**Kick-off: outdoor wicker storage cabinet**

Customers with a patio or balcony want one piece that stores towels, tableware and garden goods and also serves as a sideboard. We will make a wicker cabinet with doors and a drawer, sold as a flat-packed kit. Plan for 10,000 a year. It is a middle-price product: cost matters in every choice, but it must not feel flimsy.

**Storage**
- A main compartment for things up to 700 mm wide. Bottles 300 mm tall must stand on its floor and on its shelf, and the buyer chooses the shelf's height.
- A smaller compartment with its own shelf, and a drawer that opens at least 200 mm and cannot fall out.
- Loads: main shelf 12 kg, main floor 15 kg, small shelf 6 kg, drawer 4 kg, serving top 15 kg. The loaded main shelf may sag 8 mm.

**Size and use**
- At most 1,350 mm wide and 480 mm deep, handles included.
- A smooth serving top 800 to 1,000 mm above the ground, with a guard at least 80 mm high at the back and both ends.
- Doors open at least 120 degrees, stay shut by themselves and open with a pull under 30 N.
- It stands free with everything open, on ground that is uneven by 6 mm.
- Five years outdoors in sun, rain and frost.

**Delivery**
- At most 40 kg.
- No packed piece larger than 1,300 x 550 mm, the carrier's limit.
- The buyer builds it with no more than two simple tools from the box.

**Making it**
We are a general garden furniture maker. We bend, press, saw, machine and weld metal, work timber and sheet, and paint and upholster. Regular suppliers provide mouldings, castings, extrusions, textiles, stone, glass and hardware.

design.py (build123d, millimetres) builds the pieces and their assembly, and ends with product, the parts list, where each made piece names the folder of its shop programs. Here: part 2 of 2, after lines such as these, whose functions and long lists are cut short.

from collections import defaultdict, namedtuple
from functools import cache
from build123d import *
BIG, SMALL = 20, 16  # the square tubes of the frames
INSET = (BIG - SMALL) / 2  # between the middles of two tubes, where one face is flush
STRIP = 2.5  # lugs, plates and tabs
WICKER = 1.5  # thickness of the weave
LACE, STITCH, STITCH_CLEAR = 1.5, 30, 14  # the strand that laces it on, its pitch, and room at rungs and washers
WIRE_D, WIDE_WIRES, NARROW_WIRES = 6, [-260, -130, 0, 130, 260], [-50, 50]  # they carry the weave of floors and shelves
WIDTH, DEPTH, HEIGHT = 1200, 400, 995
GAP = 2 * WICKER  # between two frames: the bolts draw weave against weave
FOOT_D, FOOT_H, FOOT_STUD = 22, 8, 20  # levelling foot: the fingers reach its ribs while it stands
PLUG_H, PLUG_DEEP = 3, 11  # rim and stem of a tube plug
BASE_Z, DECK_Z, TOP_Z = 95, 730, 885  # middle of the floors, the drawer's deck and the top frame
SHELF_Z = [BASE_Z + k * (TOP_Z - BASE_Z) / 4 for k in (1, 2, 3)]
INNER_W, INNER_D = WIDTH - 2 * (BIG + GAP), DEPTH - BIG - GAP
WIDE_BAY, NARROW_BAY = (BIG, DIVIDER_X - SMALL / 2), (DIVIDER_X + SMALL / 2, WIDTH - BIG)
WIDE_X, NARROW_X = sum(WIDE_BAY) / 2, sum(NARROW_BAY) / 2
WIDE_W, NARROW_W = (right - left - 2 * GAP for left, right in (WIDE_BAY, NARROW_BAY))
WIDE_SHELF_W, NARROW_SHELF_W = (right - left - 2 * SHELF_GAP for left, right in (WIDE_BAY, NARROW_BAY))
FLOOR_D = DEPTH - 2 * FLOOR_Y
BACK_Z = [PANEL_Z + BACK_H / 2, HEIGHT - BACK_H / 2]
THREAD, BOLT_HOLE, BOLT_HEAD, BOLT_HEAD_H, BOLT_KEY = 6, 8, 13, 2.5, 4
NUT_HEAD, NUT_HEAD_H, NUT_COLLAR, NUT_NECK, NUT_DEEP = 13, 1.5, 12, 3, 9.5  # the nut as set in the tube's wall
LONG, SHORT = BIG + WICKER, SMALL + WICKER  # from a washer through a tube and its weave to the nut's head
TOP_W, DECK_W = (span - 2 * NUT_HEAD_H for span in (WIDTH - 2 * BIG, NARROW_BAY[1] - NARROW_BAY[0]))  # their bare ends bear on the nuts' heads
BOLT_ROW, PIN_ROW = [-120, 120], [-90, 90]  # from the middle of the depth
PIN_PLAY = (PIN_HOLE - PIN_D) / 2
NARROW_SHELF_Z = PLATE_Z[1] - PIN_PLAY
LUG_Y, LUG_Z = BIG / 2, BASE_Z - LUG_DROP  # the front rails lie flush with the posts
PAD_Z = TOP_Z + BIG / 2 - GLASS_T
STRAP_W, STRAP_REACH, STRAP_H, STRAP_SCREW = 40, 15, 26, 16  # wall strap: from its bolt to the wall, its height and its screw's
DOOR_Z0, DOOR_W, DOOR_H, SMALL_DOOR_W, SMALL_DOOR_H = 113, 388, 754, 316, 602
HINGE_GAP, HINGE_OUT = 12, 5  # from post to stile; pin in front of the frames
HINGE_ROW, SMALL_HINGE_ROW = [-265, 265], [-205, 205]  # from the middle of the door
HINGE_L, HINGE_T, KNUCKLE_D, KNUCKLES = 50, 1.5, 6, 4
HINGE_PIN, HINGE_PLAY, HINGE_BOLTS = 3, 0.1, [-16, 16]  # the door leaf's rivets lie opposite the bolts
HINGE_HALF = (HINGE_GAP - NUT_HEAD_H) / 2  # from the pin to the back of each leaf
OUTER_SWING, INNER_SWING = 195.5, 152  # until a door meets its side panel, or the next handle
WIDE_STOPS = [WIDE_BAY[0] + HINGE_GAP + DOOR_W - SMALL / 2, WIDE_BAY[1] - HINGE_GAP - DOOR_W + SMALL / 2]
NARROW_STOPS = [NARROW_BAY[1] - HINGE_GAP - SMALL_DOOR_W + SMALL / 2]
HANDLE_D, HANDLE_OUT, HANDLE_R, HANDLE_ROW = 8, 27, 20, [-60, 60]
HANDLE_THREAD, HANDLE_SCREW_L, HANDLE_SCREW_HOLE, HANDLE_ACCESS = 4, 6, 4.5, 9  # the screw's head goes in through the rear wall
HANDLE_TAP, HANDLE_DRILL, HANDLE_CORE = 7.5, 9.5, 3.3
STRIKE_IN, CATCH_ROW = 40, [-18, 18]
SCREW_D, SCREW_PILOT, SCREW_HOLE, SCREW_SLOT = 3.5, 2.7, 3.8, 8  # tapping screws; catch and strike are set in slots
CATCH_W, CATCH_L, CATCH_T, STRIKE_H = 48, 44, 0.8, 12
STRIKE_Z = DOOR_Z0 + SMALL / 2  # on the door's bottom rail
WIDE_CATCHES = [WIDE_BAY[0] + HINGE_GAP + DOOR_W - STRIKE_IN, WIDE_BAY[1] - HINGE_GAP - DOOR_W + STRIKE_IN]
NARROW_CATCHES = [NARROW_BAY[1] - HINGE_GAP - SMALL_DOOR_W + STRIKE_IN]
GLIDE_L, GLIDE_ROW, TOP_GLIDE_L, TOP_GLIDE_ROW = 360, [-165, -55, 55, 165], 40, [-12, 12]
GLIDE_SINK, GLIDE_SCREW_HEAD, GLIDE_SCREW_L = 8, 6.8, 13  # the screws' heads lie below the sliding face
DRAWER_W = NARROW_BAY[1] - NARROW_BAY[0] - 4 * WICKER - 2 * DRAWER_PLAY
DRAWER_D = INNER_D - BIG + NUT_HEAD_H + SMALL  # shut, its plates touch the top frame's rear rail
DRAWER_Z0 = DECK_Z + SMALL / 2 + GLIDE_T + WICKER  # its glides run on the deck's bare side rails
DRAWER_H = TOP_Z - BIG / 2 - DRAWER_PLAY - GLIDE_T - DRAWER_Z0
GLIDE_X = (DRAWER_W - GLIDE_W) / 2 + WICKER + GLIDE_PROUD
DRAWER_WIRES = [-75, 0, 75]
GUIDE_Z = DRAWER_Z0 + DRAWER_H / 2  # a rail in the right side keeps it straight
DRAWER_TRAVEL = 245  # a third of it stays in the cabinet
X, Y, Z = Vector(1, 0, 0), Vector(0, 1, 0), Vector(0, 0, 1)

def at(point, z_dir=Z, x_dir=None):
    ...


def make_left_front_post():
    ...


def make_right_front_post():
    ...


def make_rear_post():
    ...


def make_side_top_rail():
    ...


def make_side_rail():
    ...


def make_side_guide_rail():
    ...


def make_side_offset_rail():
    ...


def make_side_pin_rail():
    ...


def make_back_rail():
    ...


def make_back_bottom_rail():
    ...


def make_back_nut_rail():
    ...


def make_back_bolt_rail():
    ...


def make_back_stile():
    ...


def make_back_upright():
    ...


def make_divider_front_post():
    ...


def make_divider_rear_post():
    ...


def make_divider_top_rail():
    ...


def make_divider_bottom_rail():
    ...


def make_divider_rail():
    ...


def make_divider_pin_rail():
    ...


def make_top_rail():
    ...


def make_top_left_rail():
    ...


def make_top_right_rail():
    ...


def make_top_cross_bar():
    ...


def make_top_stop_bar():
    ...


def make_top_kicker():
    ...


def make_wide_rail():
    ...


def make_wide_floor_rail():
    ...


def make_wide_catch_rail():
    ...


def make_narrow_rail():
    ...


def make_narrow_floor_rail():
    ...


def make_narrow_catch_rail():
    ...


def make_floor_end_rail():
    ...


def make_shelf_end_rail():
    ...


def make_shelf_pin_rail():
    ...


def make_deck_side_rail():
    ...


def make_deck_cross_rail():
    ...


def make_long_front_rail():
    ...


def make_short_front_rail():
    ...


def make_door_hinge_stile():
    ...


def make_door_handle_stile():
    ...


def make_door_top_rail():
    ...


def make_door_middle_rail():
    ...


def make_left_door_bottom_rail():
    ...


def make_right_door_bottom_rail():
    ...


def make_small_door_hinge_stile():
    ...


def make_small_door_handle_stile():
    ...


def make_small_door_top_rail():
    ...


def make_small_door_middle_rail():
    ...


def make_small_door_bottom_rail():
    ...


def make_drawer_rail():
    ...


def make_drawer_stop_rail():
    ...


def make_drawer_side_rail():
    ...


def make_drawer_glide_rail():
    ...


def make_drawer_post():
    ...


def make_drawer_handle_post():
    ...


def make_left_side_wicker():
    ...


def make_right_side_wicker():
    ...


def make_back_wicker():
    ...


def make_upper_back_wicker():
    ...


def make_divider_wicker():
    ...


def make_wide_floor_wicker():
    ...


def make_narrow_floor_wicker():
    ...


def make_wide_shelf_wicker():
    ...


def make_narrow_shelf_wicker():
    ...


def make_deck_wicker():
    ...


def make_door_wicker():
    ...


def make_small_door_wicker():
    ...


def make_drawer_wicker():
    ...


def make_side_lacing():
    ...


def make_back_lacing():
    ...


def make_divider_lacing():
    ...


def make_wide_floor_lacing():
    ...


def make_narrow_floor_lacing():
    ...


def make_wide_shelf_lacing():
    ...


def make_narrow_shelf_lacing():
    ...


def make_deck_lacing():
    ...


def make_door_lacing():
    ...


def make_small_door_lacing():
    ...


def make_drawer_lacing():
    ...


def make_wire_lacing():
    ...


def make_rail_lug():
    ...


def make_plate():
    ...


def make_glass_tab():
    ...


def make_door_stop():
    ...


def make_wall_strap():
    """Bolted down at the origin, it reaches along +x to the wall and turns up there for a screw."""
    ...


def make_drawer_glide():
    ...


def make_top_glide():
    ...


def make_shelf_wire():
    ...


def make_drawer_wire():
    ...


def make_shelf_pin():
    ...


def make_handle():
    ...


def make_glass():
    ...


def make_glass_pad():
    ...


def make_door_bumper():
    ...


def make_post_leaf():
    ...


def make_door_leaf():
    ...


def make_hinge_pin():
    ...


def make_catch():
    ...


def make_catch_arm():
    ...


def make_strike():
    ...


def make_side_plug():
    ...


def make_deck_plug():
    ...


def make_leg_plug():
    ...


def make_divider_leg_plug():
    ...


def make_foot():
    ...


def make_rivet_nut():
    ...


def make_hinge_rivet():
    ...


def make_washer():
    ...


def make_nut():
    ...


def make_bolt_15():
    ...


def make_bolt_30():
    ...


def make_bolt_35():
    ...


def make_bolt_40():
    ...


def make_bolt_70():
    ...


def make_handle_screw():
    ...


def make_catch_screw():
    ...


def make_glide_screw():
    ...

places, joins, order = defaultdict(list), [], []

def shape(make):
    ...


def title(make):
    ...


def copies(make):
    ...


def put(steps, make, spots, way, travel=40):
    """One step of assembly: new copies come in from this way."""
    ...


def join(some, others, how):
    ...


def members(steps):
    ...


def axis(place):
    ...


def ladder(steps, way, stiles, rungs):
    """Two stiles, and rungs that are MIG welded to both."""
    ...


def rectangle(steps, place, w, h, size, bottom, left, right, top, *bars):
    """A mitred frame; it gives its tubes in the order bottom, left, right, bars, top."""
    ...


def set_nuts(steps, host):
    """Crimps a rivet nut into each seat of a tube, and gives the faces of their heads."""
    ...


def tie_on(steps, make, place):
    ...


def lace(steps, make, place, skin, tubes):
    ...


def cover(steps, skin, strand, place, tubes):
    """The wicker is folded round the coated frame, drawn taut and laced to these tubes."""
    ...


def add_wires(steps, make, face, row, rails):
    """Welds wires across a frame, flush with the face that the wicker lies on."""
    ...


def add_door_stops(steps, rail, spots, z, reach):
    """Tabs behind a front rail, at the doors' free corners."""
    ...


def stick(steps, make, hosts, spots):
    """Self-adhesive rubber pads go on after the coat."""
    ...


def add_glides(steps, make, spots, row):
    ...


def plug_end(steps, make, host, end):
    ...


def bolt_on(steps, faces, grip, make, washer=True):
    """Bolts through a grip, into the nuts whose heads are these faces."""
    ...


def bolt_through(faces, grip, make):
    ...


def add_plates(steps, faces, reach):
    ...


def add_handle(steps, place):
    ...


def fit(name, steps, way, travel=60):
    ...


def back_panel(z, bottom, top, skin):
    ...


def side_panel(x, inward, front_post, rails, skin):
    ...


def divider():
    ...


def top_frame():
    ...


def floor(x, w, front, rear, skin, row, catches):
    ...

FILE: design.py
def shelf(x, z, w, rail, skin, row, plates):
    """Its pins hold the left end; the right end lies on two plates."""
    steps, middle = [], at((x, DEPTH / 2, z), Z, X)
    tubes = rectangle(steps, middle, w, FLOOR_D, SMALL, rail, make_shelf_pin_rail, make_shelf_end_rail, rail)
    pins = put(steps, make_shelf_pin, [middle * at((SMALL - w / 2, y, 0), -X) for y in PIN_ROW], -X)
    join(pins, [tubes[1]], "weld")
    join([tubes[2]], plates, "rests")
    face = middle * Pos(0, 0, SMALL / 2)
    add_wires(steps, make_shelf_wire, face, row, [tubes[0], tubes[-1]])
    cover(steps, *skin, face, tubes)
    return steps


def deck():
    steps, middle = [], Vector(NARROW_X, INNER_D / 2, DECK_Z)
    sides = [(make_deck_side_rail, at(middle + X * end * (DECK_W - SMALL) / 2, -Z, Y)) for end in (-1, 1)]  # drains down
    tubes = ladder(steps, Z, sides, [(make_deck_cross_rail, at(middle + Y * end * (INNER_D - SMALL) / 2, Z, X)) for end in (-1, 1)])
    for rail in (tubes[0], tubes[-1]):
        for end in (-1, 1):
            plug_end(steps, make_deck_plug, rail, end)
    skin = tie_on(steps, make_deck_wicker, at(middle + Z * SMALL / 2, Z, X))
    for end, rail in zip((1, -1), tubes[1:3]):
        lace(steps, make_deck_lacing, at(middle + (0, end * (SMALL - INNER_D / 2), -SMALL / 2), Z, X * end), skin, [rail])
    return steps


def lugged_rail(make, left, right, spots):
    steps = []
    lugs = [(make_rail_lug, at((x, LUG_Y, LUG_Z), way, Z)) for x, way in ((left, X), (right, -X))]
    rail = ladder(steps, -Y, lugs, [(make, at(((left + right) / 2, LUG_Y, BASE_Z), Z, X))])[1]
    tabs = add_door_stops(steps, rail, spots, STRIKE_Z, -Z)
    return steps, stick(steps, make_door_bumper, tabs, [tab.place for tab in tabs])


def door(post_x, hand, w, h, hinges, stiles, rails, middle_rail, skin):
    """hand is 1 for a door hinged on its left; one hinged on its right is the same frame upside down."""
    steps = []
    middle = at((post_x + hand * (HINGE_GAP + w / 2), SMALL / 2, DOOR_Z0 + h / 2), -Y, X * hand)
    first, last = rails[::hand]
    tubes = rectangle(steps, middle, w, h, SMALL, first, *stiles, last)
    join(put(steps, middle_rail, [middle], -Y), tubes[1:3], "weld")
    pin = Vector(post_x + hand * (HINGE_GAP - HINGE_HALF), -HINGE_OUT, middle.position.Z)
    cover(steps, *skin, middle * Pos(0, 0, SMALL / 2), tubes)
    leaves = put(steps, make_door_leaf, [at(pin + Z * z, Z * hand, X * hand) for z in hinges], -X * hand)
    for leaf in leaves:
        seats = [leaf.place * at((HINGE_HALF - HINGE_T, HINGE_OUT + SMALL / 2, z), -X) for z in HINGE_BOLTS]
        join(put(steps, make_hinge_rivet, seats, -X * hand), [leaf, tubes[1]], "stake")
    add_handle(steps, middle * at(((w - SMALL) / 2, 0, SMALL / 2), Z, Y))
    strike = Pos(post_x + hand * (HINGE_GAP + w - STRIKE_IN), SMALL, STRIKE_Z)
    put(steps, make_strike, [strike], Y)
    put(steps, make_catch_screw, [strike * at((x, CATCH_T, 0), Y) for x in CATCH_ROW], Y)
    return steps, [leaf.place for leaf in leaves]


def hang(name, steps, hinges, faces):
    """The post leaves are bolted on half tight, so that they shift into line as the door is offered up and the pins are dropped in."""
    put(order, make_post_leaf, hinges, axis(faces[0]))
    bolt_on(order, faces, HINGE_T, make_bolt_15, washer=False)
    fit(name, steps, -Y)
    put(order, make_hinge_pin, [Pos(hinge.position) for hinge in hinges], Z, HINGE_L + 10)


def drawer():
    steps, middle = [], Vector(NARROW_X, DRAWER_D / 2, DRAWER_Z0 + DRAWER_H / 2)
    x, y, z = (DRAWER_W - SMALL) / 2, (DRAWER_D - SMALL) / 2, (DRAWER_H - SMALL) / 2
    sizes, bottom = (DRAWER_W, DRAWER_D, SMALL), at(middle - Z * DRAWER_H / 2, -Z, X)
    lower = rectangle(steps, at(middle - Z * z, Z, X), *sizes, make_drawer_rail, make_drawer_glide_rail, make_drawer_glide_rail, make_drawer_rail)
    wires = add_wires(steps, make_drawer_wire, bottom, DRAWER_WIRES, [lower[0], lower[-1]])
    front = put(steps, make_drawer_post, [at(middle + (dx, -y, 0), -Y, Z) for dx in (-x, x)], Z)
    front += put(steps, make_drawer_handle_post, [at(middle + (dx, -y, 0), -Y, Z) for dx in HANDLE_ROW], Z)
    rear = put(steps, make_drawer_post, [at(middle + (dx, y, 0), -Y, Z) for dx in (-x, x)], Z)
    upper = rectangle(steps, at(middle + Z * z, Z, X), *sizes, make_drawer_rail, make_drawer_side_rail, make_drawer_side_rail, make_drawer_stop_rail)
    join(front, [lower[0], upper[0]], "weld")
    join(rear, [lower[-1], upper[-1]], "weld")
    nuts = set_nuts(steps, upper[-1])
    skin = tie_on(steps, make_drawer_wicker, bottom)
    lace(steps, make_drawer_lacing, bottom * Pos(0, 0, SMALL - DRAWER_H), skin, upper)
    for rod in wires:
        lace(steps, make_wire_lacing, rod.place * Pos(0, 0, -WIRE_D / 2), skin, [rod])
    add_glides(steps, make_drawer_glide, [bottom * at((side * GLIDE_X, 0, WICKER), Z, Y) for side in (-1, 1)], GLIDE_ROW)
    add_glides(steps, make_top_glide, [upper[-1].place * Pos(0, 0, SMALL / 2)], TOP_GLIDE_ROW)
    add_handle(steps, at(middle - Y * DRAWER_D / 2, -Y, X))
    return steps, nuts


def thread(male, start, end):
    return [{"male": male, "d": THREAD, "pitch": 1, "from": [0, 0, start], "to": [0, 0, end]}]


if __name__ == "__main__":
    # The panels, as they leave the factory
    lower_back, (lower_nuts,) = back_panel(BACK_Z[0], make_back_bottom_rail, make_back_bolt_rail, make_back_wicker)
    upper_back, (seam_nuts, upper_nuts, strap_nuts) = back_panel(BACK_Z[1], make_back_nut_rail, make_back_rail, make_upper_back_wicker)
    left_rails = [(make_side_rail, BASE_Z, X), *[(make_side_pin_rail, z, X) for z in SHELF_Z]]
    left, left_nuts, left_feet = side_panel(BIG / 2, X, make_left_front_post, left_rails, make_left_side_wicker)
    right_rails = [(make_side_rail, BASE_Z, -X), (make_side_offset_rail, NARROW_SHELF_Z + NUT_HEAD_H + INSET, -Z),
                   (make_side_rail, DECK_Z, -X), (make_side_guide_rail, GUIDE_Z, -X)]
    right, right_nuts, right_feet = side_panel(WIDTH - BIG / 2, -X, make_right_front_post, right_rails, make_right_side_wicker)
    (left_lug, *left_hinges), left_floor, left_top, left_back = left_nuts
    (right_lug, *right_hinges), right_floor, right_shelf, right_deck, right_top, right_back = right_nuts
    right_plates = add_plates(right, right_shelf, -X)
    middle, middle_hinges, middle_deck, middle_plates, middle_feet = divider()
    top, rear_rail, stop_bar, top_nuts, pads = top_frame()

    wide_shelf = shelf(WIDE_X, SHELF_Z[1] - PIN_PLAY, WIDE_SHELF_W, make_wide_rail, (make_wide_shelf_wicker, make_wide_shelf_lacing), WIDE_WIRES, middle_plates[1])
    narrow_shelf = shelf(NARROW_X, NARROW_SHELF_Z, NARROW_SHELF_W, make_narrow_rail, (make_narrow_shelf_wicker, make_narrow_shelf_lacing), NARROW_WIRES, right_plates)
    wide_floor = floor(WIDE_X, WIDE_W, make_wide_catch_rail, make_wide_floor_rail, (make_wide_floor_wicker, make_wide_floor_lacing), WIDE_WIRES, WIDE_CATCHES)
    narrow_floor = floor(NARROW_X, NARROW_W, make_narrow_catch_rail, make_narrow_floor_rail, (make_narrow_floor_wicker, make_narrow_floor_lacing), NARROW_WIRES, NARROW_CATCHES)
    long_rail, wide_bumpers = lugged_rail(make_long_front_rail, WIDE_BAY[0] + NUT_HEAD_H, WIDE_BAY[1], WIDE_STOPS)
    short_rail, narrow_bumpers = lugged_rail(make_short_front_rail, NARROW_BAY[0], NARROW_BAY[1] - NUT_HEAD_H, NARROW_STOPS)
    large_door = DOOR_W, DOOR_H, HINGE_ROW, (make_door_hinge_stile, make_door_handle_stile)

    large_skin, small_skin = (make_door_wicker, make_door_lacing), (make_small_door_wicker, make_small_door_lacing)
    doors = {
        "left door": door(WIDE_BAY[0], 1, *large_door, (make_left_door_bottom_rail, make_door_top_rail), make_door_middle_rail, large_skin),
        "right door": door(WIDE_BAY[1], -1, *large_door, (make_right_door_bottom_rail, make_door_top_rail), make_door_middle_rail, large_skin),
        "small door": door(NARROW_BAY[1], -1, SMALL_DOOR_W, SMALL_DOOR_H, SMALL_HINGE_ROW, (make_small_door_hinge_stile, make_small_door_handle_stile),
                           (make_small_door_bottom_rail, make_small_door_top_rail), make_small_door_middle_rail, small_skin),
    }
    box, stop_nuts = drawer()

    # The buyer's work. Until the doors are hung the body lies on its back, so that each shelf stands on edge until its plates are there.
    fit("lower back", lower_back, -Z)
    fit("upper back", upper_back, Z)
    bolt_on(order, seam_nuts, LONG, make_bolt_40)
    fit("left side", left, -X)
    bolt_on(order, left_back, LONG, make_bolt_40)
    fit("wide shelf", wide_shelf, X)
    fit("wide floor", wide_floor, X)
    bolt_on(order, left_floor, SHORT, make_bolt_35)
    fit("divider", middle, X)
    bolt_on(order, lower_nuts + upper_nuts, SHORT, make_bolt_35)
    fit("top frame", top, Z, 140)
    bolt_on(order, left_top, BIG, make_bolt_35)
    bolt_on(order, top_nuts, SMALL, make_bolt_30)
    fit("deck", deck(), X)
    bolt_on(order, middle_deck, SMALL, make_bolt_30)
    floor_faces = [at((WIDE_BAY[1] - GAP - SMALL, DEPTH / 2 + y, BASE_Z), X) for y in BOLT_ROW]
    fit("narrow floor", narrow_floor, X)
    bolt_through(floor_faces, 3 * SMALL + 2 * GAP, make_bolt_70)
    fit("narrow shelf", narrow_shelf, X)
    fit("right side", right, X)
    bolt_on(order, right_back, LONG, make_bolt_40)
    bolt_on(order, right_top, BIG, make_bolt_35)
    bolt_on(order, right_deck, SMALL, make_bolt_30)
    bolt_on(order, right_floor, SHORT, make_bolt_35)
    fit("long rail", long_rail, -Y)
    fit("short rail", short_rail, -Y)
    bolt_on(order, [left_lug, right_lug], STRIP, make_bolt_15)
    bolt_through([at((WIDE_BAY[1] - STRIP, LUG_Y, LUG_Z), X)], SMALL + 2 * STRIP, make_bolt_35)
    for name, faces in zip(doors, (left_hinges, middle_hinges, right_hinges)):
        hang(name, *doors[name], faces)
    fit("drawer box", box, -Y, DEPTH)
    stop_steps = []
    stops = add_plates(stop_steps, stop_nuts, Z)
    order += stop_steps
    glass = put(order, make_glass, [Pos(WIDTH / 2, INNER_D / 2, PAD_Z)], Z, 120)
    join(glass, pads, "rests")
    put(order, make_wall_strap, [at(nut.position, Z, Y) for nut in strap_nuts], Z)
    bolt_on(order, strap_nuts, STRIP, make_bolt_15)
    feet = {f"foot {k}": foot for k, foot in enumerate(left_feet + middle_feet + right_feet, 1)}

    assembly = Compound(children=[
        *copies(make_left_front_post),  # Left front post
        *copies(make_right_front_post),  # Right front post
        *copies(make_rear_post),  # Rear post
        *copies(make_side_top_rail),  # Side top rail
        *copies(make_side_rail),  # Side rail
        *copies(make_side_guide_rail),  # Side guide rail
        *copies(make_side_offset_rail),  # Side offset rail
        *copies(make_side_pin_rail),  # Side pin rail
        *copies(make_back_rail),  # Back rail
        *copies(make_back_bottom_rail),  # Back bottom rail
        *copies(make_back_nut_rail),  # Back nut rail
        *copies(make_back_bolt_rail),  # Back bolt rail
        *copies(make_back_stile),  # Back stile
        *copies(make_back_upright),  # Back upright
        *copies(make_divider_front_post),  # Divider front post
        *copies(make_divider_rear_post),  # Divider rear post
        *copies(make_divider_top_rail),  # Divider top rail
        *copies(make_divider_bottom_rail),  # Divider bottom rail
        *copies(make_divider_rail),  # Divider rail
        *copies(make_divider_pin_rail),  # Divider pin rail
        *copies(make_top_rail),  # Top rail
        *copies(make_top_left_rail),  # Top left rail
        *copies(make_top_right_rail),  # Top right rail
        *copies(make_top_cross_bar),  # Top cross bar
        *copies(make_top_stop_bar),  # Top stop bar
        *copies(make_top_kicker),  # Top kicker
        *copies(make_wide_rail),  # Wide rail
        *copies(make_wide_floor_rail),  # Wide floor rail
        *copies(make_wide_catch_rail),  # Wide catch rail
        *copies(make_narrow_rail),  # Narrow rail
        *copies(make_narrow_floor_rail),  # Narrow floor rail
        *copies(make_narrow_catch_rail),  # Narrow catch rail
        *copies(make_floor_end_rail),  # Floor end rail
        *copies(make_shelf_end_rail),  # Shelf end rail
        *copies(make_shelf_pin_rail),  # Shelf pin rail
        *copies(make_deck_side_rail),  # Deck side rail
        *copies(make_deck_cross_rail),  # Deck cross rail
        *copies(make_long_front_rail),  # Long front rail
        *copies(make_short_front_rail),  # Short front rail
        *copies(make_door_hinge_stile),  # Door hinge stile
        *copies(make_door_handle_stile),  # Door handle stile
        *copies(make_door_top_rail),  # Door top rail
        *copies(make_door_middle_rail),  # Door middle rail
        *copies(make_left_door_bottom_rail),  # Left door bottom rail
        *copies(make_right_door_bottom_rail),  # Right door bottom rail
        *copies(make_small_door_hinge_stile),  # Small door hinge stile
        *copies(make_small_door_handle_stile),  # Small door handle stile
        *copies(make_small_door_top_rail),  # Small door top rail
        *copies(make_small_door_middle_rail),  # Small door middle rail
        *copies(make_small_door_bottom_rail),  # Small door bottom rail
        *copies(make_drawer_rail),  # Drawer rail
        *copies(make_drawer_stop_rail),  # Drawer stop rail
        *copies(make_drawer_side_rail),  # Drawer side rail
        *copies(make_drawer_glide_rail),  # Drawer glide rail
        *copies(make_drawer_post),  # Drawer post
        *copies(make_drawer_handle_post),  # Drawer handle post
        *copies(make_left_side_wicker),  # Left side wicker
        *copies(make_right_side_wicker),  # Right side wicker
        *copies(make_back_wicker),  # Back wicker
        *copies(make_upper_back_wicker),  # Upper back wicker
        *copies(make_divider_wicker),  # Divider wicker
        *copies(make_wide_floor_wicker),  # Wide floor wicker
        *copies(make_narrow_floor_wicker),  # Narrow floor wicker
        *copies(make_wide_shelf_wicker),  # Wide shelf wicker
        *copies(make_narrow_shelf_wicker),  # Narrow shelf wicker
        *copies(make_deck_wicker),  # Deck wicker
        *copies(make_door_wicker),  # Door wicker
        *copies(make_small_door_wicker),  # Small door wicker
        *copies(make_drawer_wicker),  # Drawer wicker
        *copies(make_side_lacing),  # Side lacing
        *copies(make_back_lacing),  # Back lacing
        *copies(make_divider_lacing),  # Divider lacing
        *copies(make_wide_floor_lacing),  # Wide floor lacing
        *copies(make_narrow_floor_lacing),  # Narrow floor lacing
        *copies(make_wide_shelf_lacing),  # Wide shelf lacing
        *copies(make_narrow_shelf_lacing),  # Narrow shelf lacing
        *copies(make_deck_lacing),  # Deck lacing
        *copies(make_door_lacing),  # Door lacing
        *copies(make_small_door_lacing),  # Small door lacing
        *copies(make_drawer_lacing),  # Drawer lacing
        *copies(make_wire_lacing),  # Wire lacing
        *copies(make_rail_lug),  # Rail lug
        *copies(make_plate),  # Plate
        *copies(make_glass_tab),  # Glass tab
        *copies(make_door_stop),  # Door stop
        *copies(make_wall_strap),  # Wall strap
        *copies(make_drawer_glide),  # Drawer glide
        *copies(make_top_glide),  # Top glide
        *copies(make_shelf_wire),  # Shelf wire
        *copies(make_drawer_wire),  # Drawer wire
        *copies(make_shelf_pin),  # Shelf pin
        *copies(make_handle),  # Handle
        *copies(make_glass),  # Glass
        *copies(make_glass_pad),  # Glass pad
        *copies(make_door_bumper),  # Door bumper
        *copies(make_post_leaf),  # Post leaf
        *copies(make_door_leaf),  # Door leaf
        *copies(make_hinge_pin),  # Hinge pin
        *copies(make_catch),  # Catch
        *copies(make_catch_arm),  # Catch arm
        *copies(make_strike),  # Strike
        *copies(make_side_plug),  # Side plug
        *copies(make_deck_plug),  # Deck plug
        *copies(make_leg_plug),  # Leg plug
        *copies(make_divider_leg_plug),  # Divider leg plug
        *copies(make_foot),  # Foot
        *copies(make_rivet_nut),  # Rivet nut
        *copies(make_washer),  # Washer
        *copies(make_nut),  # Nut
        *copies(make_bolt_15),  # Bolt 15
        *copies(make_bolt_30),  # Bolt 30
        *copies(make_bolt_35),  # Bolt 35
        *copies(make_bolt_40),  # Bolt 40
        *copies(make_bolt_70),  # Bolt 70
        *copies(make_handle_screw),  # Handle screw
        *copies(make_catch_screw),  # Catch screw
        *copies(make_glide_screw),  # Glide screw
        *copies(make_hinge_rivet),  # Hinge rivet
    ])

    FRAME, WEAVE = "#e4e1d8 paint", "#e4e1d8 plastic"
    ZINC = {"material": "zinc steel", "finish": "zinc steel"}
    PLUG = {"material": "polyethylene", "finish": WEAVE}
    INSERT = {"material": "PA6", "finish": WEAVE, "threads": thread(False, PLUG_H, -PLUG_DEEP)}
    HINGE = {"bought": "cranked loose-pin hinge 50 x 42 x 1.5, stainless", "material": "stainless steel 304", "finish": "stainless steel"}
    CATCH = {"bought": "double roller catch 48 with spear strike, 20 N", "material": "stainless spring steel 301", "finish": "stainless steel"}
    bought = {
        "Glass": {"bought": "toughened glass 1113 x 333 x 5, enamelled underneath, edges ground", "material": "glass", "finish": "#d3e3e3 paint",
                  "grams": 4630},
        "Glass pad": {"bought": "FOOT 12x2.5"},
        "Door bumper": {"bought": "FOOT 10x4"},
        "Post leaf": {**HINGE, "grams": 15},
        "Door leaf": {**HINGE, "grams": 16},
        "Hinge pin": {**HINGE, "grams": 3},
        "Catch": {**CATCH, "grams": 13},
        "Catch arm": {**CATCH, "grams": 3, "flexible": True},  # a leaf spring and its plastic roller as one piece
        "Strike": {**CATCH, "grams": 5},
        "Side plug": {"bought": "ribbed end plug with a thin rim for square tube 20 x 20 x 1", **PLUG, "grams": 1.8},
        "Deck plug": {"bought": "ribbed end plug for square tube 16 x 16 x 1", **PLUG, "grams": 1.3},  # both end plugs are hollow, but drawn solid
        "Leg plug": {"bought": "ribbed tube insert M6 for tube 20 x 20 x 1", **INSERT, "grams": 4},
        "Divider leg plug": {"bought": "ribbed tube insert M6 for tube 16 x 16 x 1", **INSERT, "grams": 2.5},
        "Foot": {"bought": "levelling foot M6 x 20, ribbed base 22, 40 kg", "material": "zinc steel", "finish": WEAVE, "grams": 9,
                 "threads": thread(True, 0, FOOT_STUD)},  # a steel stud and its plastic base as one piece
        "Rivet nut": {"bought": "rivet nut M6, head 13 x 1.5, steel, as set in a 1 mm wall", **ZINC, "grams": 4.3, "set": True, "threads": thread(False, -NUT_NECK, -NUT_DEEP)},
        "Washer": {"bought": "flat washer 6.4 x 14 x 1.2", **ZINC, "grams": 1.1},
        "Nut": {"bought": "ISO4032 M6"},
        "Handle screw": {"bought": "ISO7045 M4x6"},
        "Catch screw": {"bought": "TAPPING 3.5x9.5"},
        "Glide screw": {"bought": "countersunk tapping screw ISO 7050 ST3.5 x 13, zinc steel", **ZINC, "grams": 0.8,
                        "threads": [{"male": True, "d": SCREW_D, "pitch": -1.3, "from": [0, 0, -2], "to": [0, 0, -GLIDE_SCREW_L]}]},
        "Hinge rivet": {"bought": "stainless blind rivet 3.2 x 6, dome, grip 0.5 to 3", "material": "stainless steel 304", "finish": "stainless steel", "grams": 0.6, "set": True},
        **{f"Bolt {n}": {"bought": f"low-head furniture bolt M6 x {n}, head 13 x 2.5, 4 mm hex socket, zinc steel", **ZINC, "grams": 2 + n / 5, "threads": thread(True, 0, -n)}
           for n in (15, 30, 35, 40, 70)},
    }
    for make in places:
        if title(make).endswith("lacing"):
            metres = round(2 * shape(make).volume / LACE**2 / 1000, 1)  # each stitch goes there and back
            bought[title(make)] = {"bought": f"cord of round wicker strand 1.5, UV-stable polyethylene: {metres} m off the coil for the {title(make).lower()}",
                                   "material": "fabric", "finish": WEAVE, "grams": round(1.7 * metres)}
    made = {name: {"folder": name.lower().replace(" ", "_"), "material": "mild steel S235", "finish": FRAME} for name in map(title, places) if name not in bought}
    for name in made:
        if name.endswith("wicker"):
            made[name].update(material="fabric", finish=WEAVE)  # woven UV-stable polyethylene strand
        if name.endswith("glide"):
            made[name].update(material="acetal (POM)", finish=WEAVE)
    made["Handle"].update(material="stainless steel 304", finish="stainless steel",
                          threads=[{"male": False, "d": HANDLE_THREAD, "pitch": 0.7, "from": [x, 0, 0], "to": [x, 0, HANDLE_TAP]} for x in HANDLE_ROW])
    free_stiles = ["Door handle stile-1", "Door handle stile-2", "Small door handle stile-1"]
    swings = {"left door": (-Z, OUTER_SWING, ["Door wicker-1", "Left side wicker-1"]),
              "right door": (Z, INNER_SWING, ["Door wicker-2", "Handle-3"]),
              "small door": (Z, OUTER_SWING, ["Small door wicker-1", "Right side wicker-1"])}

    product = {
        "name": "Outdoor wicker storage cabinet",
        "yearly": 10000,
        "pieces": {**made, **bought},
        "bodies": {"body": [], **{name: members(doors[name][0]) for name in doors}, "drawer": members(box + stop_steps), **{name: [feet[name].name] for name in feet}},
        "joins": joins,
        "joints": [
            *[{"name": name, "type": "hinge", "on": "body", "moves": name, "at": doors[name][1][0].position, "axis": swings[name][0], "range": [0, swings[name][1]],
               "holds_by": [f"Catch arm-{2 * k}", f"Strike-{k}"]} for k, name in enumerate(doors, 1)],
            {"name": "drawer", "type": "slide", "on": "body", "moves": "drawer", "at": [NARROW_X, 0, DRAWER_Z0], "axis": -Y, "range": [0, DRAWER_TRAVEL]},
            *[{"name": name, "type": "screw", "on": "body", "moves": name, "at": foot.place.position, "axis": -Z, "pitch": 1,
               "range": [0, 360 * FOOT_STUD], "comes_out": True} for name, foot in feet.items()],  # the first eight turns level it
        ],
        "stops": [
            *[{"joint": name, "at": 0, "between": [stile, bumper.name]} for name, stile, bumper in zip(doors, free_stiles, wide_bumpers + narrow_bumpers)],
            *[{"joint": name, "at": angle, "between": pair} for name, (_, angle, pair) in swings.items()],
            {"joint": "drawer", "at": 0, "between": [stops[0].name, rear_rail.name]},
            {"joint": "drawer", "at": DRAWER_TRAVEL, "between": [stops[0].name, stop_bar.name]},
        ],
        "bends": [[f"Catch arm-{2 * k - side}", f"Strike-{k}"] for k in (1, 2, 3) for side in (1, 0)],
        "order": order,
        "show": [
            {"move": {"left door": 110, "right door": 85}, "seconds": 1.5},
            {"move": {"small door": 110, "drawer": DRAWER_TRAVEL}, "seconds": 1.5},
            {"move": {"small door": 0, "drawer": 0}, "seconds": 1.5},
            {"move": {"left door": 0, "right door": 0}, "seconds": 1.5},
        ],
        "carries": [{"on": ["Wide shelf wicker-1"], "newtons": 150}, {"on": ["Wide floor wicker-1"], "newtons": 200}, {"on": ["Glass-1"], "newtons": 200},
                    {"on": ["Narrow shelf wicker-1"], "newtons": 80}, {"on": ["Drawer wicker-1"], "newtons": 50}],
        "spec": {"size": [WIDTH + 2 * WICKER, DEPTH - BIG / 2 + STRAP_REACH + HANDLE_OUT + HANDLE_D / 2, HEIGHT + NUT_HEAD_H + STRAP_H], "grams": 33000},
    }
